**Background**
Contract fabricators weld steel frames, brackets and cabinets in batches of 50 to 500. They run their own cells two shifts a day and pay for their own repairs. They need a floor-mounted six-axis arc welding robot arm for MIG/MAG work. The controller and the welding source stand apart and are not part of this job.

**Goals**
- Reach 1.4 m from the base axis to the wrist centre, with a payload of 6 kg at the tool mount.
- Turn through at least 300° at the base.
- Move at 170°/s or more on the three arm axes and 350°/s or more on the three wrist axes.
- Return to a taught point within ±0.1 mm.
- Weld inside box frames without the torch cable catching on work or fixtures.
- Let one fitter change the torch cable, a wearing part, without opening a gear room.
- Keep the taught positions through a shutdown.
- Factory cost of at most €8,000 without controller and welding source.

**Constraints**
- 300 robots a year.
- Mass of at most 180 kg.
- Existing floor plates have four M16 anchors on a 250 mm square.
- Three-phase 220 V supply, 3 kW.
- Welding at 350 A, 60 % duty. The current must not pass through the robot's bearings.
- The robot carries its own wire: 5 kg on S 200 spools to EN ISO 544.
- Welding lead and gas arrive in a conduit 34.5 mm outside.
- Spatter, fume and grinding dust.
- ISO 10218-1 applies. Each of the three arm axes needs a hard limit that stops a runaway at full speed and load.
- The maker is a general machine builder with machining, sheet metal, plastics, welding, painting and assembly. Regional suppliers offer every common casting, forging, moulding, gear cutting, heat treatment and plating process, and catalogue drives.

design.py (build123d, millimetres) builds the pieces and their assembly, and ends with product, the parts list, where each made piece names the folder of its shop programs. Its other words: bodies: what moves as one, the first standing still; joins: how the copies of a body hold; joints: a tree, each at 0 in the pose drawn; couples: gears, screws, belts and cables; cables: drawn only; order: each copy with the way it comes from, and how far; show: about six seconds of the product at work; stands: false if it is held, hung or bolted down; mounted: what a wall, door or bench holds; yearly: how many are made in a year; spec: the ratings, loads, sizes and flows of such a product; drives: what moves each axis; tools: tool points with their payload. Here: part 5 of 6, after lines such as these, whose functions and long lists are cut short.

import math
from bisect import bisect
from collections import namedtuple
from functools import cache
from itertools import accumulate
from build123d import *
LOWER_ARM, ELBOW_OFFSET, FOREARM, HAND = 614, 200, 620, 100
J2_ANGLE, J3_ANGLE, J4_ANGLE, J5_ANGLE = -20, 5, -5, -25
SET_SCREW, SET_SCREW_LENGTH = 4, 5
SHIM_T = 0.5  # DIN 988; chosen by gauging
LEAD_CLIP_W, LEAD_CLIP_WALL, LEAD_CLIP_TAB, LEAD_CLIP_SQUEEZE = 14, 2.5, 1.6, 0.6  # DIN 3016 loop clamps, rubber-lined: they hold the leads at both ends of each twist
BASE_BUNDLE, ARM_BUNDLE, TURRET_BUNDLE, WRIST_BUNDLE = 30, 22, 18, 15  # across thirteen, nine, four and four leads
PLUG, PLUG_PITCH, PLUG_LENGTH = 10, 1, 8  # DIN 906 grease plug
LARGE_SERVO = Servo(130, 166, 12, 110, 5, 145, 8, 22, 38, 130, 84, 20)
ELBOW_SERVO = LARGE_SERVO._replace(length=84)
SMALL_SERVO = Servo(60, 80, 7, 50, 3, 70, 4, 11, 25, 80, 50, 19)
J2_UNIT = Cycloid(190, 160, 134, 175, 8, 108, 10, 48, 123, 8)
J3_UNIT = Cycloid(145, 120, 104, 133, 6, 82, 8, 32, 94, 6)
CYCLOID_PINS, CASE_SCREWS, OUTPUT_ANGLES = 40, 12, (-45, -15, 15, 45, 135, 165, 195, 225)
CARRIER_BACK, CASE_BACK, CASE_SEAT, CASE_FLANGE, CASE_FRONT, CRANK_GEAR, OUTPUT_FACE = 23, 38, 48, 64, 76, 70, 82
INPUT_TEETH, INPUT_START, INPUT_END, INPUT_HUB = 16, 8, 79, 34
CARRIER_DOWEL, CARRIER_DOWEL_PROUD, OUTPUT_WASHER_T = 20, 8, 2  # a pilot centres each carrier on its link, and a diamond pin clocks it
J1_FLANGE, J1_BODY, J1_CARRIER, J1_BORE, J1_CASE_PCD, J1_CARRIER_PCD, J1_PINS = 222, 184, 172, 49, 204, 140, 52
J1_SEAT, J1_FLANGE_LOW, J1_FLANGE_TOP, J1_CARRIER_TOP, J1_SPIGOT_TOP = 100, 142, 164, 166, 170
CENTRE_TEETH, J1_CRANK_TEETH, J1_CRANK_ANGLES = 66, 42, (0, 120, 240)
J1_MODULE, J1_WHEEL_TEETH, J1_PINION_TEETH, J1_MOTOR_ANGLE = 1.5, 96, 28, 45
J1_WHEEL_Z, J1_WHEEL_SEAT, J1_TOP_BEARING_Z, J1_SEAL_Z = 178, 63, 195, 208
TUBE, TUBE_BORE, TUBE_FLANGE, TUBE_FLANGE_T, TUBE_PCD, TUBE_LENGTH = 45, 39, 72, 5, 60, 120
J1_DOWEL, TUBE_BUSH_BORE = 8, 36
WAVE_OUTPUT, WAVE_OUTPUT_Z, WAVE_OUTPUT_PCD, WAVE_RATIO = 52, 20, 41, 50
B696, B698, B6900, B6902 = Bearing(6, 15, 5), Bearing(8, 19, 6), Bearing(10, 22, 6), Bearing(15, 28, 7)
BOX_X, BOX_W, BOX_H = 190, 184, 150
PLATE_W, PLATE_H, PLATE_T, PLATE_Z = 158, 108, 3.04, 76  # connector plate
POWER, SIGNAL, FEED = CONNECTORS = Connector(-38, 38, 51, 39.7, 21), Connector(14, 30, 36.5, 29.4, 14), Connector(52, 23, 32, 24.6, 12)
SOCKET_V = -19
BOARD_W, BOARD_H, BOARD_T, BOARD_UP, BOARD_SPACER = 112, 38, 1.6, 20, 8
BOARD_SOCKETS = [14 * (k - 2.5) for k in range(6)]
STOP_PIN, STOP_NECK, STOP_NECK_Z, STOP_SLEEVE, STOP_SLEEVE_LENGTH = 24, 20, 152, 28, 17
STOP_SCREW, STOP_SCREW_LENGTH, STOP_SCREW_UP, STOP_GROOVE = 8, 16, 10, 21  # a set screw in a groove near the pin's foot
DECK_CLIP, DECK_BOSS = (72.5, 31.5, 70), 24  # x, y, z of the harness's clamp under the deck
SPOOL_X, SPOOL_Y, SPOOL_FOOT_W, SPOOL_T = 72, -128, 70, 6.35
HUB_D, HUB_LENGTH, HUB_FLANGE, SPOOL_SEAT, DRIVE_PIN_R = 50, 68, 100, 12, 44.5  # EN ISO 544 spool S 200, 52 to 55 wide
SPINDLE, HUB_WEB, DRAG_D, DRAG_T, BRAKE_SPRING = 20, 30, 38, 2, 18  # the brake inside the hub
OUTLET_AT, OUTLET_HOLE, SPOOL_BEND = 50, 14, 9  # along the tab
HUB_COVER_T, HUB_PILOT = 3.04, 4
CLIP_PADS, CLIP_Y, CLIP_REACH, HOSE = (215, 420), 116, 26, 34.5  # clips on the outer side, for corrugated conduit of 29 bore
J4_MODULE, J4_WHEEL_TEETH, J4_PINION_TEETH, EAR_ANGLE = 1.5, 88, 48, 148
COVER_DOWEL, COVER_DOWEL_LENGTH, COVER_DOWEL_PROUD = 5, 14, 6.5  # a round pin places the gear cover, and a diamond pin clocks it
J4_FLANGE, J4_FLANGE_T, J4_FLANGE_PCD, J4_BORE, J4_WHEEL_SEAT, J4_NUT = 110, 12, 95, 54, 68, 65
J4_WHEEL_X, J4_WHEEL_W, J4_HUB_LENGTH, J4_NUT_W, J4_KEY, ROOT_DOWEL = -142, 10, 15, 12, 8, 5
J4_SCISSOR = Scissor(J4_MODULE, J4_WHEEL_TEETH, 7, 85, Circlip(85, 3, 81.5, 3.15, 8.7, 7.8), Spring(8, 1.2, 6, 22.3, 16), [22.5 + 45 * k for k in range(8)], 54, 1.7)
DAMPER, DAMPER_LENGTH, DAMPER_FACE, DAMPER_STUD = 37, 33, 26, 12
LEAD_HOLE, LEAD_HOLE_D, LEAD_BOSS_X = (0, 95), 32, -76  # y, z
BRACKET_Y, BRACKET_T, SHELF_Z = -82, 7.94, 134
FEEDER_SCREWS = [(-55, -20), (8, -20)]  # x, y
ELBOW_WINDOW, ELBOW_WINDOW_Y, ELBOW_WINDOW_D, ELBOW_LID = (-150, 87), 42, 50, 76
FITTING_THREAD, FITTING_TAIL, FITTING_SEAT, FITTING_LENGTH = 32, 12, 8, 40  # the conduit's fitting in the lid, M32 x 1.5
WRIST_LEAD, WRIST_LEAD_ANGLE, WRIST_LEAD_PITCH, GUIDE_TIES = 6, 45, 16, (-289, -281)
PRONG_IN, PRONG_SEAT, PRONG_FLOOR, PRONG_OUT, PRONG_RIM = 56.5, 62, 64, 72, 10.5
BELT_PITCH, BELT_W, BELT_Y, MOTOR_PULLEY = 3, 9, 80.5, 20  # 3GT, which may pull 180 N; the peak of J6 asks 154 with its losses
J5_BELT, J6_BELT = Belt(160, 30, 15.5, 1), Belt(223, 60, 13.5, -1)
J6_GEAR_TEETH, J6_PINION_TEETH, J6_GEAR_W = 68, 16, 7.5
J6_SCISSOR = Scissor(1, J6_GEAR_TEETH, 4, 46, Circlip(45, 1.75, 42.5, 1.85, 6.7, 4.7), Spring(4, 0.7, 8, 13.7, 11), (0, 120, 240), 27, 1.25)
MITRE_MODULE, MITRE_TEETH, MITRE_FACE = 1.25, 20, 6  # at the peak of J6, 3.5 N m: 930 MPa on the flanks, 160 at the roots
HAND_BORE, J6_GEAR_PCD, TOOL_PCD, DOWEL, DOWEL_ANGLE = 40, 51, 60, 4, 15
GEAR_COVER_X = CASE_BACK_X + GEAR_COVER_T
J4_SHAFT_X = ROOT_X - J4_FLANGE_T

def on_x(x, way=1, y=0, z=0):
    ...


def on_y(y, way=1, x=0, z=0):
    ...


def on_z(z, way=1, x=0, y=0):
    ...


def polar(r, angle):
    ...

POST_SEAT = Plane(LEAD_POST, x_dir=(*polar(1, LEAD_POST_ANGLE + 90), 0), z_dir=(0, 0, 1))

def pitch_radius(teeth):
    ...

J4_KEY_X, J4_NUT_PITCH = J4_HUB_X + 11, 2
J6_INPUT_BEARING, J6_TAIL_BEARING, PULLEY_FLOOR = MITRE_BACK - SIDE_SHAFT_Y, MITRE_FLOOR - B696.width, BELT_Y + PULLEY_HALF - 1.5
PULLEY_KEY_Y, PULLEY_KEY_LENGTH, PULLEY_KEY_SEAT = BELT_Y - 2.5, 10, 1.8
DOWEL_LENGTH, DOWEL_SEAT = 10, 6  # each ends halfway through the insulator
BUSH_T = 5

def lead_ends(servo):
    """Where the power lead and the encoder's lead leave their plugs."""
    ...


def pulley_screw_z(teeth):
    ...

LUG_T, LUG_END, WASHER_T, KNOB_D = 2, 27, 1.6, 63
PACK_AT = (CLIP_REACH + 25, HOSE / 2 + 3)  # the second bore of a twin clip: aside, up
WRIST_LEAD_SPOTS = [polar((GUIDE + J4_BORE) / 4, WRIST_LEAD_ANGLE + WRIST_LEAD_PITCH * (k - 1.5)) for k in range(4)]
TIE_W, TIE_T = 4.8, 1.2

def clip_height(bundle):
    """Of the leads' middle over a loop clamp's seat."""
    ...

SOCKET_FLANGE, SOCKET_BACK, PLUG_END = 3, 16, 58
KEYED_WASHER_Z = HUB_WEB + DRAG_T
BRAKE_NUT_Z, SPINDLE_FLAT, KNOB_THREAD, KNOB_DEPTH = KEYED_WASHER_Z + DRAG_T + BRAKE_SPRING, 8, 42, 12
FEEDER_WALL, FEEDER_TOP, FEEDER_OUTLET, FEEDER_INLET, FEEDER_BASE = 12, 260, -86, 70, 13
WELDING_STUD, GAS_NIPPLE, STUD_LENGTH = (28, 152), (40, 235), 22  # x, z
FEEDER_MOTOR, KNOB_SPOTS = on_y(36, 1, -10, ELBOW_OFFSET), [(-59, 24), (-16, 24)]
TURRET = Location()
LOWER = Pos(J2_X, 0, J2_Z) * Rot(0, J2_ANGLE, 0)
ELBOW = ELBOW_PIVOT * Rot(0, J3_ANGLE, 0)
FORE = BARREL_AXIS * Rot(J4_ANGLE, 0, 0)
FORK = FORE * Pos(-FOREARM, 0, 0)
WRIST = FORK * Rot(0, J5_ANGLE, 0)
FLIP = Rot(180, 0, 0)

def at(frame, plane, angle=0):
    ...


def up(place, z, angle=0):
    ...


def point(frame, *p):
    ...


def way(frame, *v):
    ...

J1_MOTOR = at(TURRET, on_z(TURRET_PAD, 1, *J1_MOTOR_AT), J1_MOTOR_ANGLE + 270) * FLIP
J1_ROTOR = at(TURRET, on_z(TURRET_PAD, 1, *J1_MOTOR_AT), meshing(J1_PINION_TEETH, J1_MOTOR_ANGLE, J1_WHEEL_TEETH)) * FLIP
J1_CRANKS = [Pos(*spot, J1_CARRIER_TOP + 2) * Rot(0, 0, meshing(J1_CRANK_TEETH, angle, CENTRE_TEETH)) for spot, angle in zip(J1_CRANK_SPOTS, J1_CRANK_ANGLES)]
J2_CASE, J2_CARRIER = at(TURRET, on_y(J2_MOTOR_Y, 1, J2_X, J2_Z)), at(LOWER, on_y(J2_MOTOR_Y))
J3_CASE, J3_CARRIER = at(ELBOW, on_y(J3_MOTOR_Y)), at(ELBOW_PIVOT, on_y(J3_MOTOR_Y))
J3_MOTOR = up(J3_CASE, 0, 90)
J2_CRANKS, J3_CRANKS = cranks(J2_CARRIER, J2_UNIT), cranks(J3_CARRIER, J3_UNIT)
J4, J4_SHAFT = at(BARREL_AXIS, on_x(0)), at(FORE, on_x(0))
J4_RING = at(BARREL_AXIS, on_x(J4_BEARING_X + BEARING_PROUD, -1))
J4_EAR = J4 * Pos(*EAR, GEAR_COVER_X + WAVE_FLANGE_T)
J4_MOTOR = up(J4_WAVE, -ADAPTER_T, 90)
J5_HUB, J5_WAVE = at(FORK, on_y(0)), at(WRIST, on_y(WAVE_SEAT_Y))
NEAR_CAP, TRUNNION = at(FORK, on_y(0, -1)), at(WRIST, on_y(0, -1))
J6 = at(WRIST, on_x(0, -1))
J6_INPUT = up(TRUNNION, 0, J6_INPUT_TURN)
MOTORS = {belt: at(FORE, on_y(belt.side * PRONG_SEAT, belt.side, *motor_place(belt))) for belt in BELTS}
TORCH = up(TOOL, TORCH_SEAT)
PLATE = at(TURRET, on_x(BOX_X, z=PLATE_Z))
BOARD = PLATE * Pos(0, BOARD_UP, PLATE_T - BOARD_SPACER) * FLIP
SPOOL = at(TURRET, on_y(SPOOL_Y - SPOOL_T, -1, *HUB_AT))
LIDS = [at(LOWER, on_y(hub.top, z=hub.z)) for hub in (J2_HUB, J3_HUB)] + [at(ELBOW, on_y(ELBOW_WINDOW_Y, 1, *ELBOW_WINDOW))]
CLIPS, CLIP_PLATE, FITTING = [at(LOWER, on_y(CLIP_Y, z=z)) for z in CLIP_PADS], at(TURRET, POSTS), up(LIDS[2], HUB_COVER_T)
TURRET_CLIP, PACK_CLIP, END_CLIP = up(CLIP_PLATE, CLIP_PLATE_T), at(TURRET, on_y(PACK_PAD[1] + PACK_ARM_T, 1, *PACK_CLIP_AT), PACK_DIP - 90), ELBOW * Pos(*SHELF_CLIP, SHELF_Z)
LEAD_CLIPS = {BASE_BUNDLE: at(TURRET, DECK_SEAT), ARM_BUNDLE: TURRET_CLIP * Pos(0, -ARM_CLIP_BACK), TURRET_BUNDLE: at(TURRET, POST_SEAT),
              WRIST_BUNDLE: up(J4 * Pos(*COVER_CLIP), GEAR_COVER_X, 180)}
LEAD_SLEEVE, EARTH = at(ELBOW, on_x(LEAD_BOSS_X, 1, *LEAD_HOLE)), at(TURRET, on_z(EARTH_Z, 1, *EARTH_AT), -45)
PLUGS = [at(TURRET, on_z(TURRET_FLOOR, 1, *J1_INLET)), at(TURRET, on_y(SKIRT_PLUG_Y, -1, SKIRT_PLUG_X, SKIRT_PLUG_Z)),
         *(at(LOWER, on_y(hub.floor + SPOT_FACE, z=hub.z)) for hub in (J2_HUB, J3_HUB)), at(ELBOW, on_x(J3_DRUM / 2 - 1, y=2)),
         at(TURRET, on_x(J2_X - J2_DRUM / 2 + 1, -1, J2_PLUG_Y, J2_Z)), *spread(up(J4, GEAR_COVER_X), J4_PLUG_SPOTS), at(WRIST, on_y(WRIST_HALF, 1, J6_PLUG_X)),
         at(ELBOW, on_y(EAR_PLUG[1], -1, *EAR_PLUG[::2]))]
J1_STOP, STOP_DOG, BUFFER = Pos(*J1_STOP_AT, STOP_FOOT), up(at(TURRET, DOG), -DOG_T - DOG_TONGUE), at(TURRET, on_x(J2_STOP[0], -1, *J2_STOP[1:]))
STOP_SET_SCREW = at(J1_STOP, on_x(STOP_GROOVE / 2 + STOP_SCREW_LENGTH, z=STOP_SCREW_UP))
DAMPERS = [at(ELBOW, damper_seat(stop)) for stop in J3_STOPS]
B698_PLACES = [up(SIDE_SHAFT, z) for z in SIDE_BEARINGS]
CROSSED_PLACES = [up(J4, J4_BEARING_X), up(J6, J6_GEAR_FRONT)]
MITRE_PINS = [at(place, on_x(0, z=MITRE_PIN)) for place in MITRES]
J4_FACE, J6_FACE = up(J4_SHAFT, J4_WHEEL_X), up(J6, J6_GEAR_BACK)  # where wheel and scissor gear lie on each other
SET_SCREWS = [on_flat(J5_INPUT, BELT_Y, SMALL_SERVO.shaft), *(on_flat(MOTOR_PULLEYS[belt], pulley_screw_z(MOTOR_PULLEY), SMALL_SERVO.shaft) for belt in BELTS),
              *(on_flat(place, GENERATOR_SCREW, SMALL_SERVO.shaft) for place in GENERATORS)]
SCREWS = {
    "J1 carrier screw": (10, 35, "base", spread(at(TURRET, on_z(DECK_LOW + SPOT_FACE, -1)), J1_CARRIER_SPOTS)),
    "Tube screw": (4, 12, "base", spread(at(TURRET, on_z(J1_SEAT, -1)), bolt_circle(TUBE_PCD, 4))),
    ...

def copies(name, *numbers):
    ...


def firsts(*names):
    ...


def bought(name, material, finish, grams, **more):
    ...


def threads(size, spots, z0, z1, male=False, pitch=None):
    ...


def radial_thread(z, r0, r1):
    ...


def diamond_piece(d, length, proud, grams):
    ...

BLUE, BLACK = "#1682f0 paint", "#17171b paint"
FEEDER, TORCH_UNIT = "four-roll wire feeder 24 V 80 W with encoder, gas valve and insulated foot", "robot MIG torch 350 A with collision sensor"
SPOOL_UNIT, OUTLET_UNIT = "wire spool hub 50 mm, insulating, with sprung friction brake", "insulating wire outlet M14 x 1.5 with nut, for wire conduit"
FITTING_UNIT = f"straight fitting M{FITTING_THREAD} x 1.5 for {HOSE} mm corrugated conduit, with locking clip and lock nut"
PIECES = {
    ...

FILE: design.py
    **{f"{size} {ring} ring": {"bought": f"BEARING {size}"} for size in ("6902", "6900", "698", "696") for ring in ("outer", "inner")},
    "Tube seal": bought("rotary shaft seal 45 x 62 x 8, type A, nbr", "rubber", "black rubber", 25),
    "J4 seal": bought("rotary shaft seal 80 x 92 x 6, type A, nbr", "rubber", "black rubber", 17),
    "Output seal": bought("rotary shaft seal 70 x 82 x 6, type A, nbr", "rubber", "black rubber", 15),
    "Gear seal": bought("rotary shaft seal 45 x 55 x 5, type A, nbr", "rubber", "black rubber", 7),
    "J2 O-ring": {"bought": f"ORING {J2_UNIT.o_ring}x2"},
    "J3 O-ring": {"bought": f"ORING {J3_UNIT.o_ring}x2"},
    **{f"J{n} belt": bought(f"timing belt 3GT, glass cord, {BELT_W} wide, endless, {belt.teeth * BELT_PITCH} long, {belt.teeth} teeth", "rubber", "black rubber", round(belt.teeth / 15), flexible=True)
       for n, belt in ((5, J5_BELT), (6, J6_BELT))},
    **{name: bought(f"timing pulley 3GT, {teeth} teeth, {BELT_W} mm belt, bore {bore}", "aluminium 6061", "aluminium", grams, threads=radial_thread(pulley_screw_z(teeth), bore / 2, pitch_radius(teeth) + (1.6 if teeth == MOTOR_PULLEY else -1.8)))
       for name, teeth, bore, grams in (("Motor pulley", MOTOR_PULLEY, SMALL_SERVO.shaft, 12), ("J5 pulley", J5_BELT.pulley, SMALL_SERVO.shaft, 15))},
    "J6 pulley": bought(f"timing pulley 3GT, {J6_BELT.pulley} teeth, {BELT_W} mm belt, bore {B6900.bore} with keyway", "aluminium 6061", "aluminium", 71),
    "Pulley key": bought(f"parallel key A 3 x 3 x {PULLEY_KEY_LENGTH}", "steel C45", "bright steel", 0.7),
    "Pulley washer": bought("large washer ISO7093 M4, 12 x 1, zinc steel", "steel", "zinc steel", 0.8),
    "Pulley screw": {"bought": "ISO7380 M4x10", "finish": "blackened steel"},
    "Mitre gear": bought(f"mitre gear module {MITRE_MODULE}, {MITRE_TEETH} teeth, face {MITRE_FACE}, bore 8, cross-drilled, case-hardened, lapped pair", "alloy steel", "blackened steel", 23),
    "Mitre pin": bought("slotted spring pin ISO 8752 2.5 x 16, heavy duty, 4.38 kN", "spring steel", "oiled spring steel", 0.37, flexible=True),
    "Input shim": bought(f"shim ring 16 x 22 x {SHIM_T}, steel, DIN 988", "steel", "bright steel", 0.7),
    "Side shim": bought(f"shim ring 13 x 19 x {SHIM_T}, steel, DIN 988", "steel", "bright steel", 0.6),
    **{name: bought(f"shaft circlip DIN 471 {size.shaft} x {size.t}, groove {size.groove} x {size.slot}", "spring steel", "blackened spring steel", grams, flexible=True)
       for name, size, grams in (("J4 circlip", J4_SCISSOR.circlip, 37), ("J6 circlip", J6_SCISSOR.circlip, 7.2))},
    "Lock nut": bought("slotted lock nut KM 13, M65x2, DIN 981", "steel", "blackened steel", 200, threads=threads(J4_NUT, [(0, 0)], 0, J4_NUT_W, pitch=J4_NUT_PITCH)),
    "J1 key": bought("parallel key A 6 x 6 x 14", "steel C45", "bright steel", 4),
    "J4 key": bought("parallel key A 8 x 7 x 20", "steel C45", "bright steel", 8),
    "Cover dowel": {"bought": f"ISO2338 {COVER_DOWEL}x{COVER_DOWEL_LENGTH}"},
    "Cover diamond pin": diamond_piece(COVER_DOWEL, COVER_DOWEL_LENGTH, COVER_DOWEL_PROUD, 1.7),
    **{f"{name} dowel": diamond_piece(d, CARRIER_DOWEL, CARRIER_DOWEL_PROUD, grams)
       for name, d, grams in (("J1", J1_DOWEL, 6.6), ("J2", J2_UNIT.dowel, 6.6), ("J3", J3_UNIT.dowel, 3.7), ("Root", ROOT_DOWEL, 2.6))},
    "Hub dowel": {"bought": f"ISO2338 {DOWEL}x{DOWEL_LENGTH}"},
    "Output washer": {"bought": "ISO7089 M10"},
    "Guard washer": bought("large washer ISO7093 M5, 15 x 1, zinc steel", "steel", "zinc steel", 1.2),
    "Holder washer": bought("small washer ISO7092 M4, 8 x 0.5, 300 HV", "steel", "zinc steel", 0.15),
    "Tool dowel": {"bought": f"ISO2338 {DOWEL}x{DOWEL_LENGTH}"},
    "Screw sleeve": bought("insulating bush for M4, 5.9 x 9.5, collar 9.5 x 1.5, epoxy-glass G10", "FR4", "#b9bd8a plastic", 0.45),
    "Set screw": {"bought": f"ISO4026 M{SET_SCREW}x{SET_SCREW_LENGTH}"},
    "Board spacer": {"bought": f"STANDOFF M3x{BOARD_SPACER}"},
    "Grease plug": bought("screw plug DIN906 M10x1", "steel", "zinc steel", 4, threads=threads(PLUG, [(0, 0)], 0, -PLUG_LENGTH, True, PLUG_PITCH)),
    "Buffer": bought("polyurethane bump stop 30 x 15, 90 shore A, M8 stud", "rubber", "black rubber", 25, threads=threads(8, [(0, 0)], 0, -18, True)),
    "Rear buffer": bought("polyurethane bump stop 30 x 12, 90 shore A, M8 stud", "rubber", "black rubber", 22, threads=threads(8, [(0, 0)], 0, -18, True)),
    "Damper": bought(f"elastomer profile damper {DAMPER} x {DAMPER_LENGTH}, stroke 16, 110 J in an emergency stop, M6 screw", "rubber", "black rubber", 25, threads=threads(6, [(0, 0)], 0, -DAMPER_STUD, True)),
    "Stop screw": {"bought": f"ISO4026 M{STOP_SCREW}x{STOP_SCREW_LENGTH}"},
    "Stop sleeve": bought(f"polyurethane sleeve {STOP_NECK - 0.5} x {STOP_SLEEVE} x {STOP_SLEEVE_LENGTH}, 90 shore A", "rubber", "black rubber", 7),
    "Earth lug": bought("bare ring terminal 25 mm2, M8", "copper, tinned", "tin", 6.6),
    "Tube bush": bought(f"cable protection bush {TUBE_BUSH_BORE} x {TUBE_BORE} x 16, rounded collar", "PA6", "black plastic", 6),
    "Lead sleeve": bought(f"rubber cable sleeve 28 x {LEAD_HOLE_D} x 20 with collar", "rubber", "black rubber", 6),
    "Cable tie": bought(f"cable tie {TIE_W} x 200, heat-stabilised, 220 N", "PA6", "black plastic", 1.2, flexible=True),
    "Feeder washer": {"bought": "ISO7089 M8"},
    "Eye bolt": bought("eye bolt DIN580 M10", "steel", BLUE, 110, threads=threads(10, [(0, 0)], 0, -17, True)),
    "Spool spindle": bought(SPOOL_UNIT, "steel", "zinc steel", 120, threads=threads(10, [(0, 0)], 0, 22) + threads(10, [(0, 0)], KEYED_WASHER_Z + 8, BRAKE_NUT_Z + 14, True)),
    "Spool hub": bought(SPOOL_UNIT, "PA6-GF30", "black plastic", 135, threads=threads(KNOB_THREAD, [(0, 0)], HUB_LENGTH, HUB_LENGTH - KNOB_DEPTH - 3, pitch=2)),
    "Drag washer": bought(SPOOL_UNIT, "cork", "brown", 1),
    "Keyed washer": bought(SPOOL_UNIT, "steel", "zinc steel", 13),
    "Brake spring": bought(SPOOL_UNIT, "spring steel", "zinc steel", 15),
    "Brake nut": bought(SPOOL_UNIT, "steel", "zinc steel", 20, threads=threads(10, [(0, 0)], 0, 8.4)),
    "Spool knob": bought(SPOOL_UNIT, "PA6-GF30", "black plastic", 65, threads=threads(KNOB_THREAD, [(0, 0)], 0, -KNOB_DEPTH, True, 2)),
    "Outlet bush": bought(OUTLET_UNIT, "PA6-GF30", "black plastic", 7, threads=threads(OUTLET_HOLE, [(0, 0)], 0, -SPOOL_T - 9, True, 1.5)),
    "Outlet nut": bought(OUTLET_UNIT, "PA6-GF30", "black plastic", 1.3, threads=threads(OUTLET_HOLE, [(0, 0)], 0, 6, pitch=1.5)),
    "Hose clip": bought(f"saddle clip for {HOSE} mm conduit", "steel", "zinc steel", 45),
    "Twin clip": bought(f"double saddle clip for two {HOSE} mm conduits", "steel", "zinc steel", 90),
    **{f"{name} lead clamp": bought(f"loop clamp DIN 3016, {bundle} across, band 12, rubber-lined", "steel", "black rubber", round(0.55 * bundle + 3))
       for name, bundle in (("Base", BASE_BUNDLE), ("Arm", ARM_BUNDLE), ("Turret", TURRET_BUNDLE), ("Wrist", WRIST_BUNDLE))},
    "Conduit fitting": bought(FITTING_UNIT, "PA6", "black plastic", 30, threads=threads(FITTING_THREAD, [(0, 0)], 0, -FITTING_TAIL, True, 1.5)),
    "Fitting nut": bought(FITTING_UNIT, "brass", "nickel", 13, threads=threads(FITTING_THREAD, [(0, 0)], 0, 5, pitch=1.5)),
    **{f"{use} {half}": bought(f"circular bayonet connector, shell {shell}, {poles} poles, 500 V 13 A, keyed, with cable clamp", "aluminium", finish, round(grams * shell / 20))
       for use, shell, poles in (("Power", 28, 37), ("Signal", 20, 28), ("Feeder", 16, 10)) for half, finish, grams in (("socket", "aluminium", 55), ("plug", BLACK, 110))},
    "Feeder frame": bought(FEEDER, "aluminium", "#d9dcd8 paint", 1500, threads=threads(8, FEEDER_SCREWS, SHELF_Z, SHELF_Z + FEEDER_BASE) + threads(6, KNOB_SPOTS, FEEDER_TOP, FEEDER_TOP - 14)),
    "Feeder motor": bought(FEEDER, "steel", BLACK, 1500),
    "Feed rolls": bought(FEEDER, "hardened steel", "bright steel", 400),
    "Front pressure knob": bought(FEEDER, "plastic", "black plastic", 40, threads=threads(6, [(0, 0)], 0, -12, True)),
    "Rear pressure knob": bought(FEEDER, "plastic", "#9aa0a6 plastic", 40, threads=threads(6, [(0, 0)], 0, -12, True)),
    "Collision sensor": bought(TORCH_UNIT, "aluminium", BLACK, 750),
    "Neck nut": bought(TORCH_UNIT, "brass", "brass", 90),
    "Swan neck": bought(TORCH_UNIT, "copper", BLACK, 190),
    "Nozzle seat": bought(TORCH_UNIT, "phenolic", "#d8402e plastic", 25),
    "Contact tip": bought(TORCH_UNIT, "copper", "copper", 30),
    "Gas nozzle": bought(TORCH_UNIT, "copper", "#33323c paint", 40),
    **{name: {"bought": f"ISO4762 M{size}x{length}", "finish": "blackened steel"} for name, (size, length, _, _) in SCREWS.items()},
}


def stator(prefix, n):
    return [f"{prefix} {part}-{n}" for part in ("motor", "brake", "encoder", *(() if prefix == "Small" else ("power plug", "encoder plug")))]


def servo_unit(prefix, n):
    return stator(prefix, n) + [f"{prefix} rotor-{n}"]


def rings(prefix, n=1):
    return [f"{prefix} outer ring-{n}", f"{prefix} inner ring-{n}"]


FEEDER_COPIES = firsts("Feeder frame", "Feeder motor", "Front pressure knob", "Rear pressure knob", "Feed rolls")
TORCH_COPIES = firsts("Collision sensor", "Neck nut", "Swan neck", "Nozzle seat", "Contact tip", "Gas nozzle")
SPOOL_COPIES = firsts("Spool spindle", "Drag washer", "Keyed washer", "Brake spring", "Brake nut", "Spool hub", "Spool knob")
SOCKET_COPIES, PLUG_COPIES = (firsts(*(f"{use} {half}" for use in ("Power", "Signal", "Feeder"))) for half in ("socket", "plug"))


def small_plugs(n):
    return [f"Motor plug-{n}", f"Encoder plug-{n}"]


def gear_springs(joint, scissor):
    return copies(f"{joint} gear spring", *range(1, len(scissor.angles) + 1))


BODIES = {
    "base": firsts("Base", "J1 carrier", "J1 dowel", "Cable tube", "6710 outer ring", "Connector plate", "Battery board", "Stop pin", "Stop sleeve", "Stop screw", "Earth lug", "Base lead clamp")
    + SOCKET_COPIES + PLUG_COPIES + copies("Tube bush", 1, 2) + copies("Board spacer", 1, 2, 3, 4),
    "turret": firsts("Turret", "J1 case", "6812 outer ring", "Tube seal", "Buffer", "Rear buffer", "J2 case", "Eye bolt", "Spool arm", "Spool guard", "Outlet bush", "Outlet nut",
                     "Stop dog", "Pack arm", "Clip plate", "Arm lead clamp", "Turret lead clamp")
    + SPOOL_COPIES[:-2] + stator("Large", 1) + stator("Large", 2) + copies("Grease plug", 1, 2, 6) + copies("Hose clip", 1, 2) + copies("Guard washer", 1, 2),
    "lower arm": firsts("Lower arm", "J2 carrier", "J2 dowel", "J2 O-ring", "J3 carrier", "J3 dowel", "J3 O-ring", "Shoulder lid", "Elbow lid")
    + copies("Twin clip", 1, 2) + copies("Grease plug", 3, 4) + copies("Output washer", *range(1, 9)),
    "elbow": firsts("Elbow housing", "J3 case", "Harness lid", "Conduit fitting", "Fitting nut", "Lead sleeve", "J4 bearing outer ring", "J4 ring", "J4 seal", "6812 outer ring-2", "Gear cover", "Guide bush",
                    "Wave housing", "Motor adapter", "Feeder bracket", "Hose clip-3", "Wrist lead clamp", "Cover dowel", "Cover diamond pin") + copies("Grease plug", 5, 7, 8, 10) + copies("Feeder washer", 1, 2)
    + copies("Damper", 1, 2) + stator("Elbow", 1) + stator("Small", 1) + small_plugs(1) + FEEDER_COPIES,
    "forearm": firsts("Forearm", "Near cover", "Far cover", "J4 shaft", "Root dowel", "J4 spacer", "J4 key", "J4 wheel", "J4 scissor gear", "J4 circlip", "Lock nut", "J4 bearing inner ring",
                      "6812 inner ring-2", "Guide tube", "J5 belt", "J6 belt", "J5 hub", "Hub dowel", "Wave output-2", "6902 outer ring", "Bearing cap", "6807 outer ring")
    + gear_springs("J4", J4_SCISSOR) + copies("Cable tie", 1, 2) + copies("Motor plate", 1, 2) + stator("Small", 2) + stator("Small", 3) + small_plugs(2) + small_plugs(3),
    "wrist": firsts("Wrist body", "Wave housing-2", "Trunnion", "6807 inner ring", "6900 outer ring", "Input shim", "Side shim", "Bearing sleeve", "Bearing keeper", "Gear seal",
                    "Crossed roller outer ring", "Wrist cap", "Output seal", "Grease plug-9") + copies("696 outer ring", 1, 2) + copies("698 outer ring", 1, 2),
    "flange": firsts("Tool flange", "J6 gear", "J6 scissor gear", "J6 circlip", "Crossed roller inner ring", "Insulator", "Torch holder") + gear_springs("J6", J6_SCISSOR)
    + copies("Tool dowel", 1, 2, 3) + copies("Screw sleeve", *range(1, 7)) + copies("Holder washer", *range(1, 7)) + TORCH_COPIES,
    "J1 rotor": firsts("Large rotor", "J1 pinion"),
    "J1 centre gear": firsts("Centre gear", "J1 wheel", "J1 key", "6710 inner ring", "6812 inner ring"),
    "J2 rotor": firsts("Large rotor-2", "Input gear"),
    "J3 rotor": firsts("Elbow rotor", "Input gear-2"),
    **{f"{joint} crank {n}": [f"{joint} crank-{n}"] for joint, count in (("J1", 3), ("J2", 2), ("J3", 2)) for n in range(1, count + 1)},
    "J4 rotor": firsts("Small rotor", "Wave generator", "Set screw-4"),
    "J4 pinion": firsts("J4 pinion", "Wave output"),
    "J5 rotor": firsts("Small rotor-2", "Motor pulley", "Set screw-2"),
    "J5 input": firsts("J5 pulley shaft", "J5 pulley", "Set screw", "6902 inner ring", "696 inner ring-2", "Wave generator-2", "Set screw-5"),
    "J6 rotor": firsts("Small rotor-3", "Motor pulley-2", "Set screw-3"),
    "J6 input": firsts("J6 pulley shaft", "J6 pulley", "Pulley key", "Pulley washer", "Pulley screw", "Mitre gear-2", "Mitre pin-2", "6900 inner ring", "696 inner ring"),
    "J6 side shaft": firsts("Side shaft", "Mitre gear", "Mitre pin") + copies("698 inner ring", 1, 2),
    "spool": SPOOL_COPIES[-2:],
}
for screw_name, (_, _, screw_body, _) in SCREWS.items():
    BODIES[screw_body] += copies(screw_name)


def hinge(name, on, place, moves=None, limits=None, stands_at=0):
    """limits count from the upright pose with a level forearm."""
    joint = {"name": name, "type": "hinge", "on": on, "moves": moves or name, "at": point(place, 0, 0, 0), "axis": way(place)}
    return {**joint, "range": [limit - stands_at for limit in limits]} if limits else joint


JOINTS = [
    hinge("J1", "base", Pos(0, 0, J1_FLANGE_LOW), "turret", (-170, 170)),
    hinge("J2", "turret", up(J2_CASE, CASE_FLANGE), "lower arm", (-155, 90), J2_ANGLE),
    hinge("J3", "lower arm", up(J3_CASE, CASE_FLANGE), "elbow", (-85, 130), J3_ANGLE),
    hinge("J4", "elbow", CROSSED_PLACES[0], "forearm", (-150, 150), J4_ANGLE),
    hinge("J5", "forearm", J5_HUB, "wrist", (-135, 135), J5_ANGLE),
    hinge("J6", "wrist", CROSSED_PLACES[1], "flange", (-200, 200)),
    hinge("J1 centre gear", "turret", Pos(0, 0, J1_WHEEL_Z)),
    hinge("J1 rotor", "turret", J1_ROTOR * FLIP),
    hinge("J2 rotor", "turret", J2_CASE),
    hinge("J3 rotor", "elbow", J3_CASE),
    *[hinge(f"{joint} crank {n}", on, place) for joint, on, places in (("J1", "base", J1_CRANKS), ("J2", "lower arm", J2_CRANKS), ("J3", "lower arm", J3_CRANKS)) for n, place in enumerate(places, 1)],
    hinge("J4 pinion", "elbow", J4_EAR),
    hinge("J4 rotor", "elbow", up(J4_EAR, 30)),
    hinge("J5 input", "forearm", up(J5_HUB, PRONG_SEAT)),
    hinge("J5 rotor", "forearm", MOTORS[J5_BELT]),
    hinge("J6 side shaft", "wrist", B698_PLACES[0]),
    hinge("J6 input", "wrist", up(J6_INPUT, J6_INPUT_BEARING)),
    hinge("J6 rotor", "forearm", MOTORS[J6_BELT]),
    {**hinge("spool", "turret", up(SPOOL, HUB_WEB)), "holds_by": ["Drag washer-1", "Spool hub-1"]},
]


def couple(follows, drive, ratio, first, second, **more):
    return {"follows": follows, "drive": drive, "ratio": ratio, "between": firsts(first, second), **more}


def cycloid_ratio(unit):
    return 1 + CYCLOID_PINS * unit.crank_teeth / INPUT_TEETH


COUPLES = [
    *[couple(f"J1 crank {n}", "J1", J1_PINS, f"J1 crank-{n}", "J1 case", unit=True) for n in (1, 2, 3)],
    couple("J1 centre gear", "J1", -1 - J1_PINS * J1_CRANK_TEETH / CENTRE_TEETH, "Centre gear", "J1 crank", planet=True),
    couple("J1 rotor", "J1 centre gear", -J1_WHEEL_TEETH / J1_PINION_TEETH, "J1 pinion", "J1 wheel"),
    *[couple(f"J2 crank {n}", "J2", -CYCLOID_PINS, f"J2 crank-{n}", "J2 carrier", unit=True) for n in (1, 2)],
    couple("J2 rotor", "J2", cycloid_ratio(J2_UNIT), "Input gear", "J2 crank", planet=True),
    *[couple(f"J3 crank {n}", "J3", CYCLOID_PINS, f"J3 crank-{n}", "J3 case", unit=True) for n in (1, 2)],
    couple("J3 rotor", "J3", -cycloid_ratio(J3_UNIT), "Input gear-2", "J3 crank", planet=True),
    couple("J4 pinion", "J4", -J4_WHEEL_TEETH / J4_PINION_TEETH, "J4 pinion", "J4 wheel"),
    couple("J4 rotor", "J4 pinion", -WAVE_RATIO, "Wave generator", "Wave output", unit=True),
    couple("J5 input", "J5", WAVE_RATIO + 1, "Wave generator-2", "Wave housing-2", unit=True),
    {"follows": "J5 rotor", "drive": "J5 input", "between": ["Motor pulley-1", "J5 pulley-1"], "belt": "J5 belt-1"},
    couple("J6 side shaft", "J6", -J6_GEAR_TEETH / J6_PINION_TEETH, "Side shaft", "J6 gear"),
    # A turn of J5 also rolls one mitre gear round the other, and the controller turns the motor of J6 to cancel it
    couple("J6 input", "J6 side shaft", -1, "Mitre gear-2", "Mitre gear"),
    {"follows": "J6 rotor", "drive": "J6 input", "between": ["Motor pulley-2", "J6 pulley-1"], "belt": "J6 belt-1"},
]


def drive(joint, prefix, n, rated, peak, speed, **more):
    return {"joint": joint, "by": [f"{prefix} motor-{n}", f"{prefix} rotor-{n}"], "rated": rated, "peak": peak, "speed": speed, "brake": True, **more}


# Each rating is no more than the reducer's own, nor than motor x ratio x 0.8; its belt sets the peak of J6.
# At full reach with payload and torch, J2 holds 472 N m. Through 121 to 1 at 0.8 that is 4.9 of its motor's 6 N m, and there are 15.5 for speeding up.
DRIVES = [drive("J1", "Large", 1, 445, 1225, 200), drive("J2", "Large", 2, 580, 1500, 195), drive("J3", "Elbow", 1, 167, 412, 220),
          drive("J4", "Small", 1, 27, 58, 390), drive("J5", "Small", 2, 16, 34, 400), drive("J6", "Small", 3, 6, 15, 600, **{"with": "J5"})]

PRESSED = [("6710 inner ring", "Centre gear"), ("6812 inner ring", "Centre gear"), ("Tube seal", "Turret"), ("Tube bush", "Cable tube"), ("Tube bush-2", "Cable tube"),
           ("J4 seal", "J4 ring"), ("Output seal", "Wrist cap"), ("Gear seal", "Wrist body"), ("6812 outer ring-2", "Gear cover"),
           ("696 inner ring-2", "J5 pulley shaft"), ("6902 inner ring", "J5 pulley shaft"), ("6807 inner ring", "Trunnion"),
           ("696 outer ring", "Wrist body"), ("6900 outer ring", "Trunnion"), ("6900 inner ring", "J6 pulley shaft"), ("698 inner ring", "Side shaft"), ("698 inner ring-2", "Side shaft"),
           ("Mitre pin", "Side shaft"), ("Mitre pin", "Mitre gear"), ("Mitre pin-2", "J6 pulley shaft"), ("Mitre pin-2", "Mitre gear-2"),
           ("Tool dowel", "Tool flange"), ("Tool dowel-2", "Torch holder"), ("Tool dowel-3", "Torch holder"),
           ("J1 dowel", "Base"), ("J2 dowel", "J2 carrier"), ("J3 dowel", "J3 carrier"), ("Root dowel", "Forearm"), ("Hub dowel", "Forearm"),
           ("Stop sleeve", "Stop pin"), ("Lead sleeve", "Elbow housing"),
           ("Cover dowel", "Elbow housing"), ("Cover diamond pin", "Elbow housing"), *((f"Board spacer-{n}", "Connector plate") for n in (1, 2, 3, 4)),
           ("Feeder motor", "Feeder frame"), ("Feed rolls", "Feeder frame")]


def put(names, place=None, travel=60, side=1):
    """The copies come along the z of place, from that side."""
    step = {"put": firsts(*([names] if isinstance(names, str) else names))}
    return {**step, "from": way(place, 0, 0, side), "travel": travel} if place is not None else step


def put_along(name, place, *moves):
    """The copy comes by several moves, which are listed in the frame of place and from its seat outward."""
    return {"put": firsts(name), "path": [[round(c, 4) for c in (place * Pos(*move)).position - place.position] for move in moves]}


def screw_in(name):
    _, length, _, places = SCREWS[name]
    return put(copies(name), places[0], length + 12)


def group(name, steps, place, travel, side=1):
    """Built on the bench, and then put in."""
    return [{"group": name, "steps": steps}, {"put": [f"@{name}"], "from": way(place, 0, 0, side), "travel": travel}]


def geared_motor(joint, prefix, n, gear, screw, place):
    steps = [put(servo_unit(prefix, n)), put(gear, place), screw_in(screw)]
    return [*group(f"{joint} drive", steps, place, 120, -1), screw_in(f"{joint} motor screw")]

def belted_motor(joint, belt, n):
    steps = [put(servo_unit("Small", n + 1)), put(f"Motor plate-{n}", MOTORS[belt], 30), screw_in(f"{joint} motor screw"),
             put(f"Motor pulley-{n}", MOTORS[belt], 30), put(f"Set screw-{n + 1}", SET_SCREWS[n], 12)]
    return [*group(f"{joint} drive", steps, MOTORS[belt], 150), screw_in(f"{joint} plate screw"), put(small_plugs(n + 1), MOTORS[belt], 45, -1)]


def scissor_wheel(joint, wheel, scissor, face):
    """The steps on the bench."""
    return [put(wheel), put(gear_springs(joint, scissor), face, 25, -1), put(f"{joint} scissor gear", face, 25, -1), put(f"{joint} circlip", face, 20, -1)]


def cycloid_unit(joint, count=2):
    return [f"{joint} case-1", f"{joint} carrier-1", *(f"{joint} crank-{n + 1}" for n in range(count))]


def wave_unit(n):
    return [f"Wave {part}-{n}" for part in ("housing", "output")]


Z = Location()
# The joint faces of each grease room, and the seats round the output screws, are bedded in flange sealant, which is no piece here
# Each diamond pin is pressed in by a punch that holds its flats, with its lands square to the line to its pilot or round pin
ORDER = [
    put("Base"),
    put("Stop pin", Z, 75), put("Stop screw", STOP_SET_SCREW, 30), put("Stop sleeve", Z, 25), put("J1 dowel", Z, 20), put("Earth lug", Z, 15), screw_in("Earth screw"),
    *group("turret", [
        put(cycloid_unit("J1", 3)),
        *group("centre gear", [put("Centre gear"), put(rings("6710"), Z, 15, -1), put("J1 key", at(Z, on_x(0)), 15), put("J1 wheel", Z, 40), put(rings("6812"), Z, 20)], Z, 30),
        put("Turret", Z, 70), screw_in("J1 case screw"),
        put("Tube seal", Z, 30), put("Stop dog", STOP_DOG, 30), screw_in("Dog screw"),
        *group("cable tube", [put("Cable tube"), put("Tube bush", Z, 25, -1)], Z, 140, -1), screw_in("Tube screw"), put("Tube bush-2", Z, 25),
    ], Z, 120),
    screw_in("J1 carrier screw"), put("Base lead clamp", Z, 20, -1), screw_in("Base clamp screw"),
    *geared_motor("J1", "Large", 1, "J1 pinion", "J1 pinion screw", J1_ROTOR),
    put("Grease plug", PLUGS[0], 20), put("Grease plug-2", PLUGS[1], 20), put("Grease plug-6", PLUGS[5], 20), put("Buffer", BUFFER, 30), put("Rear buffer", Z, 30), put("Eye bolt", Z, 30),
    put("Clip plate", Z, 20), put("Hose clip", Z, 20), screw_in("Turret clip screw"), put(["Arm lead clamp", "Turret lead clamp"], Z, 20), screw_in("Turret clamp screw"),
    put("Pack arm", PACK_CLIP, 20), screw_in("Pack arm screw"), put("Hose clip-2", PACK_CLIP, 20), screw_in("Pack clip screw"),
    put(cycloid_unit("J2"), J2_CASE, 40), screw_in("J2 case screw"), put("J2 O-ring", J2_CASE, 15), put("J2 dowel", J2_CASE, 20),
    put("Lower arm", J2_CASE, 30), put(copies("Output washer", *range(1, 9)), J2_CASE, 55), screw_in("J2 output screw"),
    *geared_motor("J2", "Large", 2, "Input gear", "J2 gear screw", J2_CASE),
    *group("elbow", [
        put("Elbow housing"),
        put(cycloid_unit("J3"), J3_CASE), screw_in("J3 case screw"), put("J3 O-ring", J3_CASE, 15), put("J3 dowel", J3_CASE, 20),
        put("Grease plug-5", PLUGS[4], 20), put("Grease plug-10", PLUGS[9], 20), put("Damper", DAMPERS[0], 20), put("Damper-2", DAMPERS[1], 20),
        put(rings("J4 bearing"), J4_RING, 30),
        put("J4 ring", J4_RING, 20), screw_in("J4 ring screw"), put("J4 seal", J4_RING, 15),
        put(["Cover dowel", "Cover diamond pin"], J4, 20), put("Lead sleeve", J4, 22),
        *group("harness lid", [put("Harness lid"), put("Conduit fitting", LIDS[2], 20), put("Fitting nut", LIDS[2], 15, -1)], LIDS[2], 20), screw_in("Harness lid screw"),
    ], J3_CASE, 40, -1),
    screw_in("J3 output screw"),
    *geared_motor("J3", "Elbow", 1, "Input gear-2", "J3 gear screw", J3_CASE),
    put(copies("Grease plug", 3, 4), PLUGS[2], 60), put(["Shoulder lid", "Elbow lid"], LIDS[0], 20), screw_in("Lid screw"),
    put(copies("Twin clip", 1, 2), CLIPS[0], 20), screw_in("Clip screw"),
    *group("forearm", [
        put("Forearm"),
        # The wrist's leads are tied to the tube with their plugs on; their other ends are drawn down to the base, and get their contacts last
        *group("guide tube", [put("Guide tube"), *({"put": [tie], "in_place": "tied"} for tie in copies("Cable tie", 1, 2))], J4, 60), screw_in("Guide screw"),
        put("Root dowel", J4, 30), put("J4 shaft", J4, 170), screw_in("Root screw"),
        *group("wrist", [
            put("Wrist body"),
            put(rings("696"), TRUNNION, 40), put_along("Mitre gear", WRIST, (5, 0, 0), (0, -35, 0)), put("Side shim", J6, 80),
            *group("side shaft", [put("Side shaft"), put(rings("698", 2), J6, 65, -1), put("Bearing sleeve", J6, 60, -1), put(rings("698"), J6, 25, -1)], J6, 90),
            put("Mitre pin", MITRE_PINS[0], 30), put_along("Bearing keeper", WRIST, (0, 14, 0), (-35, 0, 0)), screw_in("Keeper screw"),
            put("Gear seal", J6, 40), *group("J6 gear", scissor_wheel("J6", "J6 gear", J6_SCISSOR, J6_FACE), J6, 45), put(rings("Crossed roller"), J6, 25),
            put("Wrist cap", J6, 20), screw_in("Wrist cap screw"), put("Output seal", J6, 15),
            put("Tool flange", J6, 30), screw_in("Flange screw"), put("Tool dowel", J6, 15), put("Grease plug-9", PLUGS[8], 15),
            put(wave_unit(2), J5_HUB, 35), screw_in("J5 reducer screw"),
        ], at(FORK, on_x(0, -1)), 130),
        *group("trunnion", [
            put("Trunnion"), put("Input shim", TRUNNION, 25, -1), put(rings("6900"), TRUNNION, 25, -1),
            *group("mitre shaft", [put("J6 pulley shaft"), put("Mitre gear-2", TRUNNION, 45, -1), put("Mitre pin-2", MITRE_PINS[1], 20)], TRUNNION, 45, -1),
        ], TRUNNION, 55),
        screw_in("Trunnion screw"),
        put(rings("6807"), TRUNNION, 30), put("Bearing cap", TRUNNION, 40), screw_in("Bearing cap screw"),
        put_along("Pulley key", J6_INPUT, (1.9, 0, 0), (0, 0, 20)), put("J6 pulley", TRUNNION, 20), put("Pulley washer", TRUNNION, 10), put("Pulley screw", TRUNNION, 20),
        *group("J5 input", [put("J5 pulley shaft"), put(rings("6902"), J5_HUB, 30), put("Wave generator-2", J5_HUB, 35, -1), put("Set screw-5", SET_SCREWS[4], 12),
                            put(rings("696", 2), J5_HUB, 10, -1)], J5_HUB, 55),
        put("J5 hub", J5_HUB, 35), put("Hub dowel", J5_HUB, 20), screw_in("J5 output screw"), screw_in("J5 hub screw"),
        put("J5 pulley", J5_HUB, 20), put("Set screw", SET_SCREWS[0], 20),
        *belted_motor("J5", J5_BELT, 1), *belted_motor("J6", J6_BELT, 2),
        # Each endless belt goes on while its motor plate is slid forward, and the plate is then drawn back and tightened
        *({"put": [f"{joint} belt-1"], "in_place": "wound"} for joint in ("J5", "J6")),
        put("Far cover", J5_HUB, 30), screw_in("Far cover screw"), put("Near cover", TRUNNION, 30), screw_in("Near cover screw"),
    ], J4_RING, 165),
    # On the bench the setting pin's tapered nose winds the loose half into line. With J4 at its zero mark the cover goes on over the pin,
    # which is then drawn out through the grease inlet; until it is out, the inlet takes no plug
    put("J4 spacer", J4, 135), put("J4 key", at(J4_SHAFT, on_x(0)), 10), *group("J4 wheel", scissor_wheel("J4", "J4 wheel", J4_SCISSOR, J4_FACE), J4, 70), put("Lock nut", J4, 45),
    *group("J4 drive", [
        put("Gear cover"), put(rings("6812", 2), J4, 15, -1), put(wave_unit(1), J4, 30), put("Motor adapter", J4, 15), screw_in("J4 reducer screw"),
        put("J4 pinion", J4, 15, -1), screw_in("J4 pinion screw"),
    ], J4, 45),
    screw_in("Gear cover screw"), put(copies("Grease plug", 7, 8), J4, 15),
    *group("J4 motor", [put(servo_unit("Small", 1)), put("Wave generator", J4, 25, -1), put("Set screw-4", SET_SCREWS[3], 12)], J4, 45),
    screw_in("J4 motor screw"), put(small_plugs(1), J4, 15), put("Guide bush", J4, 30), screw_in("Bush screw"), put("Wrist lead clamp", J4, 20), screw_in("Elbow clamp screw"),
    *group("feeder", [put("Feeder bracket"), put(FEEDER_COPIES, ELBOW, 30), put(copies("Feeder washer", 1, 2), ELBOW, 10, -1), screw_in("Feeder screw")], J4, 220), screw_in("Bracket screw"),
    put("Hose clip-3", END_CLIP, 20), screw_in("End clip screw"),
    put("Insulator", J6, 60), *group("holder", [put("Torch holder"), put("Tool dowel-2", J6, 15, -1), put("Tool dowel-3", J6, 15)], J6, 20),
    put(copies("Screw sleeve", *range(1, 7)), J6, 15), put(copies("Holder washer", *range(1, 7)), J6, 15), screw_in("Holder screw"), put(TORCH_COPIES, J6, 100), screw_in("Sensor screw"),
    *group("spool holder", [
        put("Spool arm"), put(SPOOL_COPIES, SPOOL, 20), screw_in("Spool hub screw"), put("Outlet bush", Z, 25), put("Outlet nut", Z, 15, -1),
        put("Spool guard", SPOOL, 125, -1), put(copies("Guard washer", 1, 2), SPOOL, 10, -1), screw_in("Guard screw"),
    ], Z, 20),
    screw_in("Spool foot screw"),
    *group("connector plate", [
        put("Connector plate"), put(copies("Board spacer", 1, 2, 3, 4), PLATE, 15), put(SOCKET_COPIES, PLATE, 25), screw_in("Socket screw"),
        put("Battery board", BOARD, 15), screw_in("Board screw"),
    ], PLATE, 40),
    screw_in("Plate screw"), put(PLUG_COPIES, PLATE, 25),
]

FRAMES = {"base": Z, "turret": TURRET, "lower arm": LOWER, "elbow": ELBOW, "forearm": FORE, "wrist": WRIST, "flange": TORCH}


def route(*runs):
    """runs: (body, stop, stop, ...) in that body's frame; a stop is x, y, z and, where it is given, the heading. Gives (body, place, heading) for each."""
    stops = [(name, stop) for name, *run in runs for stop in run]
    places = [Vector(point(FRAMES[name], *stop[:3])) for name, stop in stops]
    heading = lambda k: places[min(k + 1, len(places) - 1)] - places[max(k - 1, 0)]
    return [(name, places[k], Vector(way(FRAMES[name], *stop[3:]) if stop[3:] else way(Z, *heading(k)))) for k, (name, stop) in enumerate(stops)]


def linked(first, body, stops, then):
    """Two routes, and stops on that body between them."""
    return first + route(("base", tuple(first[-1][1])), (body, *stops), ("base", tuple(then[0][1])))[1:-1] + then


def backward(stops):
    return [(name, place, -heading) for name, place, heading in stops[::-1]]


def beside(stops, aside):
    """A strand of a bundle: it keeps its place beside the route through every bend."""
    strand, before = [], stops[0][2]
    for name, place, heading in stops:
        if before.cross(heading).length > 1e-6:
            aside = aside.rotate(Axis((0, 0, 0), before.cross(heading)), before.get_angle(heading))
        strand.append((name, place + aside, heading))
        before = heading
    return strand


def cable(d, stops, finish="black rubber"):
    return {"d": d, "finish": finish, "through": [[name, point(Z, *place), way(Z, *heading)] for name, place, heading in stops]}


def from_motor(body, place, servo, lead):
    """Where a lead leaves its plug; lead is 0 for power and brake, 1 for the encoder."""
    return [(body, Vector(point(place, *lead_ends(servo)[lead])), Vector(way(place, 1, 0, 0)))]


def bend(plane, r, *angles):
    """Stops on a circle about the plane's origin, taken anticlockwise."""
    return [(*point(plane.location, *polar(r, angle), 0), *way(plane.location, *polar(1, angle + 90), 0)) for angle in angles]


def in_clip(body, clip, *ends, height=HOSE / 2 + 0.5):
    """The stops at both ends of a clip, which are given along its y."""
    local = FRAMES[body].inverse() * clip
    return [(*point(local, 0, end, height), *way(local, 0, ends[1] - ends[0], 0)) for end in ends]


def in_clamp(body, bundle, sense=1):
    return in_clip(body, LEAD_CLIPS[bundle], -sense * LEAD_CLIP_W / 2, sense * LEAD_CLIP_W / 2, height=clip_height(bundle))


LEAD_X, SOCKET_X, SOCKET_Z, TUBE_TOP = BOX_X + PLATE_T + PLUG_END - 18, BOX_X + PLATE_T - SOCKET_BACK, PLATE_Z + SOCKET_V, J1_SEAT + TUBE_LENGTH
CLIP_RUN = [(0, CLIP_Y + HOSE / 2 + 0.5, z + end, 0, 0, 1) for z in CLIP_PADS for end in (-10, 10)]
PACK_RUN = [(PACK_AT[0], CLIP_Y + PACK_AT[1], z + end, 0, 0, 1) for z in CLIP_PADS for end in (-10, 10)]
FITTING_RUN = [(ELBOW_WINDOW[0], ELBOW_WINDOW_Y + HUB_COVER_T + y, ELBOW_WINDOW[1], 0, -1, 0) for y in (FITTING_LENGTH, FITTING_SEAT, -FITTING_TAIL)]
PACK_END = in_clip("elbow", END_CLIP, 10, -14)
BUNDLE_R, BUNDLE_AT, QUAD_R = 8, (0, 3.6), 4.3  # the circle of the arm's eight outer leads, and its middle in the tube of J1; the circle of the wrist's four
QUAD_TURNS = (135, 45, 315, 225)  # their places on it
NESTS = {8: 13.7, 6: 12.6}  # from that middle to a turret's lead of this size, which lies between two of the eight
DECK_BEND, DECK_LOOP = 45, 38
SLACK_X, SLACK_Y, SLACK_Z = DECK_CLIP[0] - DECK_LOOP, DECK_CLIP[1] - LEAD_CLIP_W / 2, DECK_CLIP[2] - clip_height(BASE_BUNDLE)  # middle of the bend that leaves the base's clamp

HOSE_ROUTE = route(("turret", *in_clip("turret", TURRET_CLIP, -12, 10), (-95, 158, 324), (-162, 162, 308), (-220, 138, 339)),
                   ("lower arm", (-92, 114, -7), (-15, 119, 80), *CLIP_RUN, (0, 189, 557, -0.1, 0.6, 0.8)),
                   ("elbow", (-51, 233, 32, -0.7, 0, 0.7), (-122, 190, 81, -0.55, -0.8, 0.2), *FITTING_RUN[:2]))
# From the tube of J1 through its clamp and up the hose, to the hole in the elbow's web
HARNESS = (route(("turret", *((*BUNDLE_AT, TUBE_TOP + z, 0, 0, 1) for z in (4, 40)), (-8, 23, 314, -0.3, 0.6, 0.7), *in_clamp("turret", ARM_BUNDLE))) + HOSE_ROUTE[1:]
           + route(("elbow", FITTING_RUN[2], (-139, 9, 89, 0.7, -0.7, 0.15), *((x, *LEAD_HOLE, 1, 0, 0) for x in (-112, LEAD_BOSS_X + 6)))))
# From that tube round a loop under the deck to the clamp there, and on round a slack loop, which lets the connector plate be drawn out to change the cell
DECK_RUN = route(("base", *bend(on_y(0, 1, -DECK_BEND, 2 * DECK_BEND), DECK_BEND, 0, 45), *bend(on_z(DECK_BEND, -1, -DECK_BEND, DECK_LOOP), DECK_LOOP, 90, 135, 180, 225, 270),
                  *bend(on_z(SLACK_Z, -1, SLACK_X, DECK_LOOP), DECK_LOOP, 270, 315), *in_clamp("base", BASE_BUNDLE), *bend(on_z(SLACK_Z, -1, SLACK_X, SLACK_Y), DECK_LOOP, 45),
                  *bend(on_z(SLACK_Z, 1, SLACK_X, SLACK_Y - 2 * DECK_LOOP), DECK_LOOP, 90, 135, 180, 225, 270, 320)))
# From the shaft of J4 round a loop behind the gear cover, through the clamp there and under the shelf
COVER_RUN = route(("elbow", *bend(on_x(-80, -1, 74, 220), 36, 240, 285, 330, 375, 420), (-94, 57, 173, -0.3, -0.6, -0.75), *in_clamp("elbow", WRIST_BUNDLE),
                  (-88, 52, 117, 0.7, 0.1, -0.7), (-64, 53, 105, 1, -0.1, -0.2)))


def into_socket(connector, aside):
    """From its place in the tube of J1 to the back of a socket"""
    run = DECK_RUN + route(("base", (SOCKET_X, connector.u, SOCKET_Z, 1, 0, 0)))
    strand = beside(run, aside)
    _, y, z = (strand[-1][1] - run[-1][1]) * connector.barrel / 42
    return strand[:-1] + route(("base", (SOCKET_X, connector.u + y, SOCKET_Z + z, 1, 0, 0)))


def arm_lead(d, connector, angle, start, stops, finish="black rubber"):
    """From a route beyond J3, over stops on the elbow, to the base. angle is its place in the bundle, whose middle is None."""
    aside = Vector(polar(BUNDLE_R, angle)) if angle is not None else Vector()
    return cable(d, linked(start, "elbow", stops, backward(beside(HARNESS, aside))) + into_socket(connector, Vector(BUNDLE_AT) + aside), finish)


def turret_lead(motor, lead, angle, spot, to_clamp, to_tube):
    """From a large motor through its spot (aside, up) in the turret's clamp, and down the tube of J1 at that angle from the bundle."""
    d, connector, finish = ((8, POWER, "black rubber"), (6, SIGNAL, "grey rubber"))[lead]
    aside = Vector(BUNDLE_AT) + Vector(polar(NESTS[d], angle))
    clamped = beside(route(("turret", *in_clamp("turret", TURRET_BUNDLE, -1))), POST_SEAT.x_dir * spot[0] + POST_SEAT.z_dir * spot[1])
    start = linked(from_motor("turret", motor, LARGE_SERVO, lead), "turret", to_clamp, clamped)
    return cable(d, linked(start, "turret", to_tube, route(("turret", (aside.X, aside.Y, TUBE_TOP + 4, 0, 0, -1)))) + into_socket(connector, aside), finish)


def wrist_lead(belt, lead, place, angle, in_forearm, to_loop, to_hole):
    """From a wrist motor under the ties and along the outside of the guide tube; place counts the four from 0"""
    y, z = WRIST_LEAD_SPOTS[place]
    guided = route(("forearm", *((x, y, z, 1, 0, 0) for x in (GUIDE_TIES[0] - TIE_W / 2, J4_SHAFT_X))), ("elbow", (GEAR_COVER_X + BUSH_T, y, ELBOW_OFFSET + z, 1, 0, 0)))
    looped = beside(COVER_RUN, Vector(way(ELBOW, 1, 0, 0)).rotate(Axis((0, 0, 0), COVER_RUN[0][2]), QUAD_TURNS[place]) * QUAD_R)
    start = linked(linked(from_motor("forearm", MOTORS[belt], SMALL_SERVO, lead), "forearm", in_forearm, guided), "elbow", to_loop, looped)
    return arm_lead(WRIST_LEAD, (POWER, SIGNAL)[lead], angle, start, to_hole)


# Supply rails, all from the controller's cabinet, which holds the six drivers, the contactors and the stop button that cuts them:
# - Motor power, 3 x 220 V from each driver: J1 and J2 9 A (24 A peak), J3 5 A (15 A), J4 to J6 1.6 A (4.8 A). Power socket, a power lead to each motor.
#   Each phase of J1 to J3 takes two contacts, 26 A: 18 contacts, and 9 for J4 to J6, 7 for the brakes and 2 for earth, of 37.
# - Brakes, 24 V from the controller's brake outputs: 0.9 A each at J1 to J3, 0.3 A each at J4 to J6. Power socket, a pair in each power lead.
# - Encoders, 5 V 0.1 A and one serial pair each to its driver; 3.6 V from the battery board keeps their counts. Signal socket, a lead to each encoder.
# - Collision sensor, 24 V contact in the stop circuit; feeder motor and gas valve, 24 V 5 A from the welding source. Feeder socket, feeder lead.
# - Welding current, 350 A at 60 % duty, and shielding gas: hose pack, feeder, torch cable, contact tip and nozzle; the work's own lead takes the current back.
# Each driver trips on its motor's overload, behind the cabinet's breaker. Each power lead earths its motor, and the earth lead the base.
# The wire's conduit is plugged into the outlet bush and the feeder's inlet on site, and hangs free. The robot works behind a fence with a gate switch.
# Each lead runs unbroken from its socket to its plug: thirteen pass J1 in its tube, nine J2 and J3 in the hose (each 43 % full), and four J4 between its shaft and the guide tube.
# They are clamped at both ends of each twist: J1 turns them 170 degrees either way over 0.54 m or more, and J4 150 over 0.42 m, where torsion cable bears 360 a metre.
# Hose and hose pack are held on each link, and cross J3 in loops of 470 and 540 mm, whose ends are never more than 365 apart.
# The torch cable takes current, wire, gas and the sensor's pair through the guide tube of J4, and through J5 and J6.
CABLES = [
    # Leads to the cabinet and the welding source
    *[cable(connector.lead, route(("base", *((x, connector.u, SOCKET_Z, 1, 0, 0) for x in (LEAD_X, LEAD_X + 20)), *stops))) for connector, stops in (
        (POWER, [(331, -119, 38, 0, -1, 0), (293, -183, 31), (169, -201, 22), (110, -272, 14), (42, -364, 10.5)]),
        (SIGNAL, [(311, -45, 67, 0, -1, 0), (267, -134, 39), (221, -216, 44), (170, -300, 12), (82, -407, 7)]),
        (FEED, [(360, -40, 42, 0.1, -1, -0.1), (368, -155, 24), (414, -255, 8), (462, -385, 6), (548, -376, 6), (603, -280, 6), (596, -165, 6), (520, -82, 6), (432, -108, 9), (388, -220, 26),
                (440, -318, 23), (525, -345, 21), (560, -276, 21), (520, -205, 21), (455, -215, 30), (425, -290, 39), (360, -345, 30), (297, -433, 21), (236, -529, 6)]))],
    cable(10, route(("base", (*point(EARTH, LUG_END, 0, 4.5), 1, -1, 0), (203, -99, 140), (206, -112, 90), (204, -140, 30), (212, -215, 6), (204, -320, 5), (222, -388, 5), (310, -414, 5), (444, -424, 5)))),  # earth
    # Battery board to the signal socket
    *[cable(2.5, route(("base", (BOX_X - 12, y, PLATE_Z + BOARD_UP + 12.5, -1, 0, 0), (157, y, 108, -1, 0, -0.4), (148, SIGNAL.u / 2 + 0.6 * y, 84, 0, -y / 60, -1), (SOCKET_X, SIGNAL.u + y / 6, SOCKET_Z + 12, 1, 0, 0))))
      for y in BOARD_SOCKETS],
    # J1 and J2: motor and brake, encoder
    turret_lead(J1_MOTOR, 0, 292.5, (-4.2, 0), [(153, -37, 326), (138, -66, 318), (100, -104, 302), (55, -104, 284)], [(13, -34, 269)]),
    turret_lead(J1_MOTOR, 1, 337.5, (0, 5.6), [(119, -32, 360), (90, -90, 330), (50, -104, 298)], [(14, -24, 276)]),
    turret_lead(J2_CASE, 0, 247.5, (4.2, 0), [(-15, -168, 439), (-2, -165, 408), (14, -150, 342), (30, -110, 292)], [(1, -32, 271)]),
    turret_lead(J2_CASE, 1, 202.5, (0, -5.6), [(-28, -200, 415), (4, -168, 330), (28, -116, 280)], [(-8, -26, 258)]),
    cable(HOSE, HOSE_ROUTE),
    # J3 and J4 likewise, and the feeder
    arm_lead(8, POWER, None, from_motor("elbow", J3_MOTOR, ELBOW_SERVO, 0),
             [(-37, -79, -151), (-105, -52, -128), (-121, -31, -51), (-97, -41, 20), (-49, -60, 63), (-24, -47, 82), (-22, -23, 94), (-43, -3, 96)]),
    arm_lead(6, SIGNAL, 45, from_motor("elbow", J3_MOTOR, ELBOW_SERVO, 1),
             [(4, -110, -120), (-20, -103, -156), (-71, -86, -160), (-118, -60, -120), (-127, -42, -61), (-104, -47, 19), (-69, -65, 73), (-41, -52, 92), (-34, -30, 96), (-49, -11, 94)], "grey rubber"),
    arm_lead(6, POWER, 315, from_motor("elbow", J4_MOTOR, SMALL_SERVO, 0), [(-8, -104, 197), (-37, -108, 161), (-41, -95, 128), (-28, -61, 112), (-30, -24, 109), (-47, -6, 106)]),
    arm_lead(6, SIGNAL, 0, from_motor("elbow", J4_MOTOR, SMALL_SERVO, 1), [(15, -107, 168), (4, -98, 121), (-12, -57, 102), (-33, -21, 101), (-51, -9, 100)]),
    arm_lead(6, FEED, 90, route(("elbow", (-43, 100, ELBOW_OFFSET, -1, 0, 0))), [(-79, 105, 181), (-74, 94, 146), (-43, 70, 114), (-28, 40, 92), (-33, 13, 88), (-51, -1, 88)]),
    # J5, whose leads cross between the two motors, and J6
    wrist_lead(J5_BELT, 0, 0, 180, [(-385, -20, 43, 0, 1, 0), (-388, 23, 43, 0, 1, 0), (-364, 47, 42, 1, 0, 0), (-334, 44, 37), (-319, 36, 25), (-306, 25, 12)], [(-80, 33, 219)], [(-47, 42, 98), (-42, 25, 94), (-51, 11, 92)]),
    wrist_lead(J6_BELT, 1, 1, 225, [(-325, 41, 48), (-316, 29, 33), (-306, 21, 19)], [(-76, 31, 225)], [(-46, 41, 104), (-41, 25, 101), (-50, 11, 99)]),
    wrist_lead(J6_BELT, 0, 2, 270, [(-321, 39, 67), (-316, 24, 45), (-308, 16, 26)], [(-76, 27, 230)], [(-41, 45, 106), (-35, 24, 104), (-49, 6, 103)]),
    wrist_lead(J5_BELT, 1, 3, 135, [(-388, -23, 70, 0, 1, 0.2), (-390, 17, 79, 0, 1, 0.2), (-361, 47, 92, 1, 0, 0), (-330, 40, 88), (-315, 24, 66), (-312, 12, 34)], [(-80, 20, 233)],
               [(-41, 46, 98), (-35, 24, 92), (-49, 7, 88)]),
    # Hose pack from the welding source: loose on the floor, with 1.5 m to spare for J1; up to the pack arm, and along the far side of the lower arm to the shelf
    cable(HOSE, route(("base", *((x, y, HOSE / 2) for x, y in ((870, 670), (770, 500), (640, 320)))),
                      ("turret", (455, 205, HOSE / 2, -1, -0.3, 0), (335, 183, 78, -0.6, 0, 0.8), (275, 181, 195, -0.4, 0, 0.9), *in_clip("turret", PACK_CLIP, 10, -10), (48, 187, 312, -1, 0, 0.1), (-68, 184, 339, -0.9, -0.1, 0.45)),
                      ("lower arm", (-4, 163, -25, 0, -0.2, 1), (23, 143, 89, 0.35, -0.1, 0.9), *PACK_RUN, (66, 185, 521, 0.2, 0.75, 0.6)),
                      ("elbow", (78, 317, 4, -0.2, 0.7, 0.7), (36, 342, 94, -0.5, -0.3, 0.8), (-2, 280, 144, -0.25, -0.9, 0.3), *PACK_END))),
    # Its welding lead and its gas hose
    cable(16, beside(route(("elbow", PACK_END[1])), Vector(way(ELBOW, 1, 0, -1)) * 5.5) + route(("elbow", (WELDING_STUD[0], 36 + STUD_LENGTH, WELDING_STUD[1], 0, -1, 0)))),
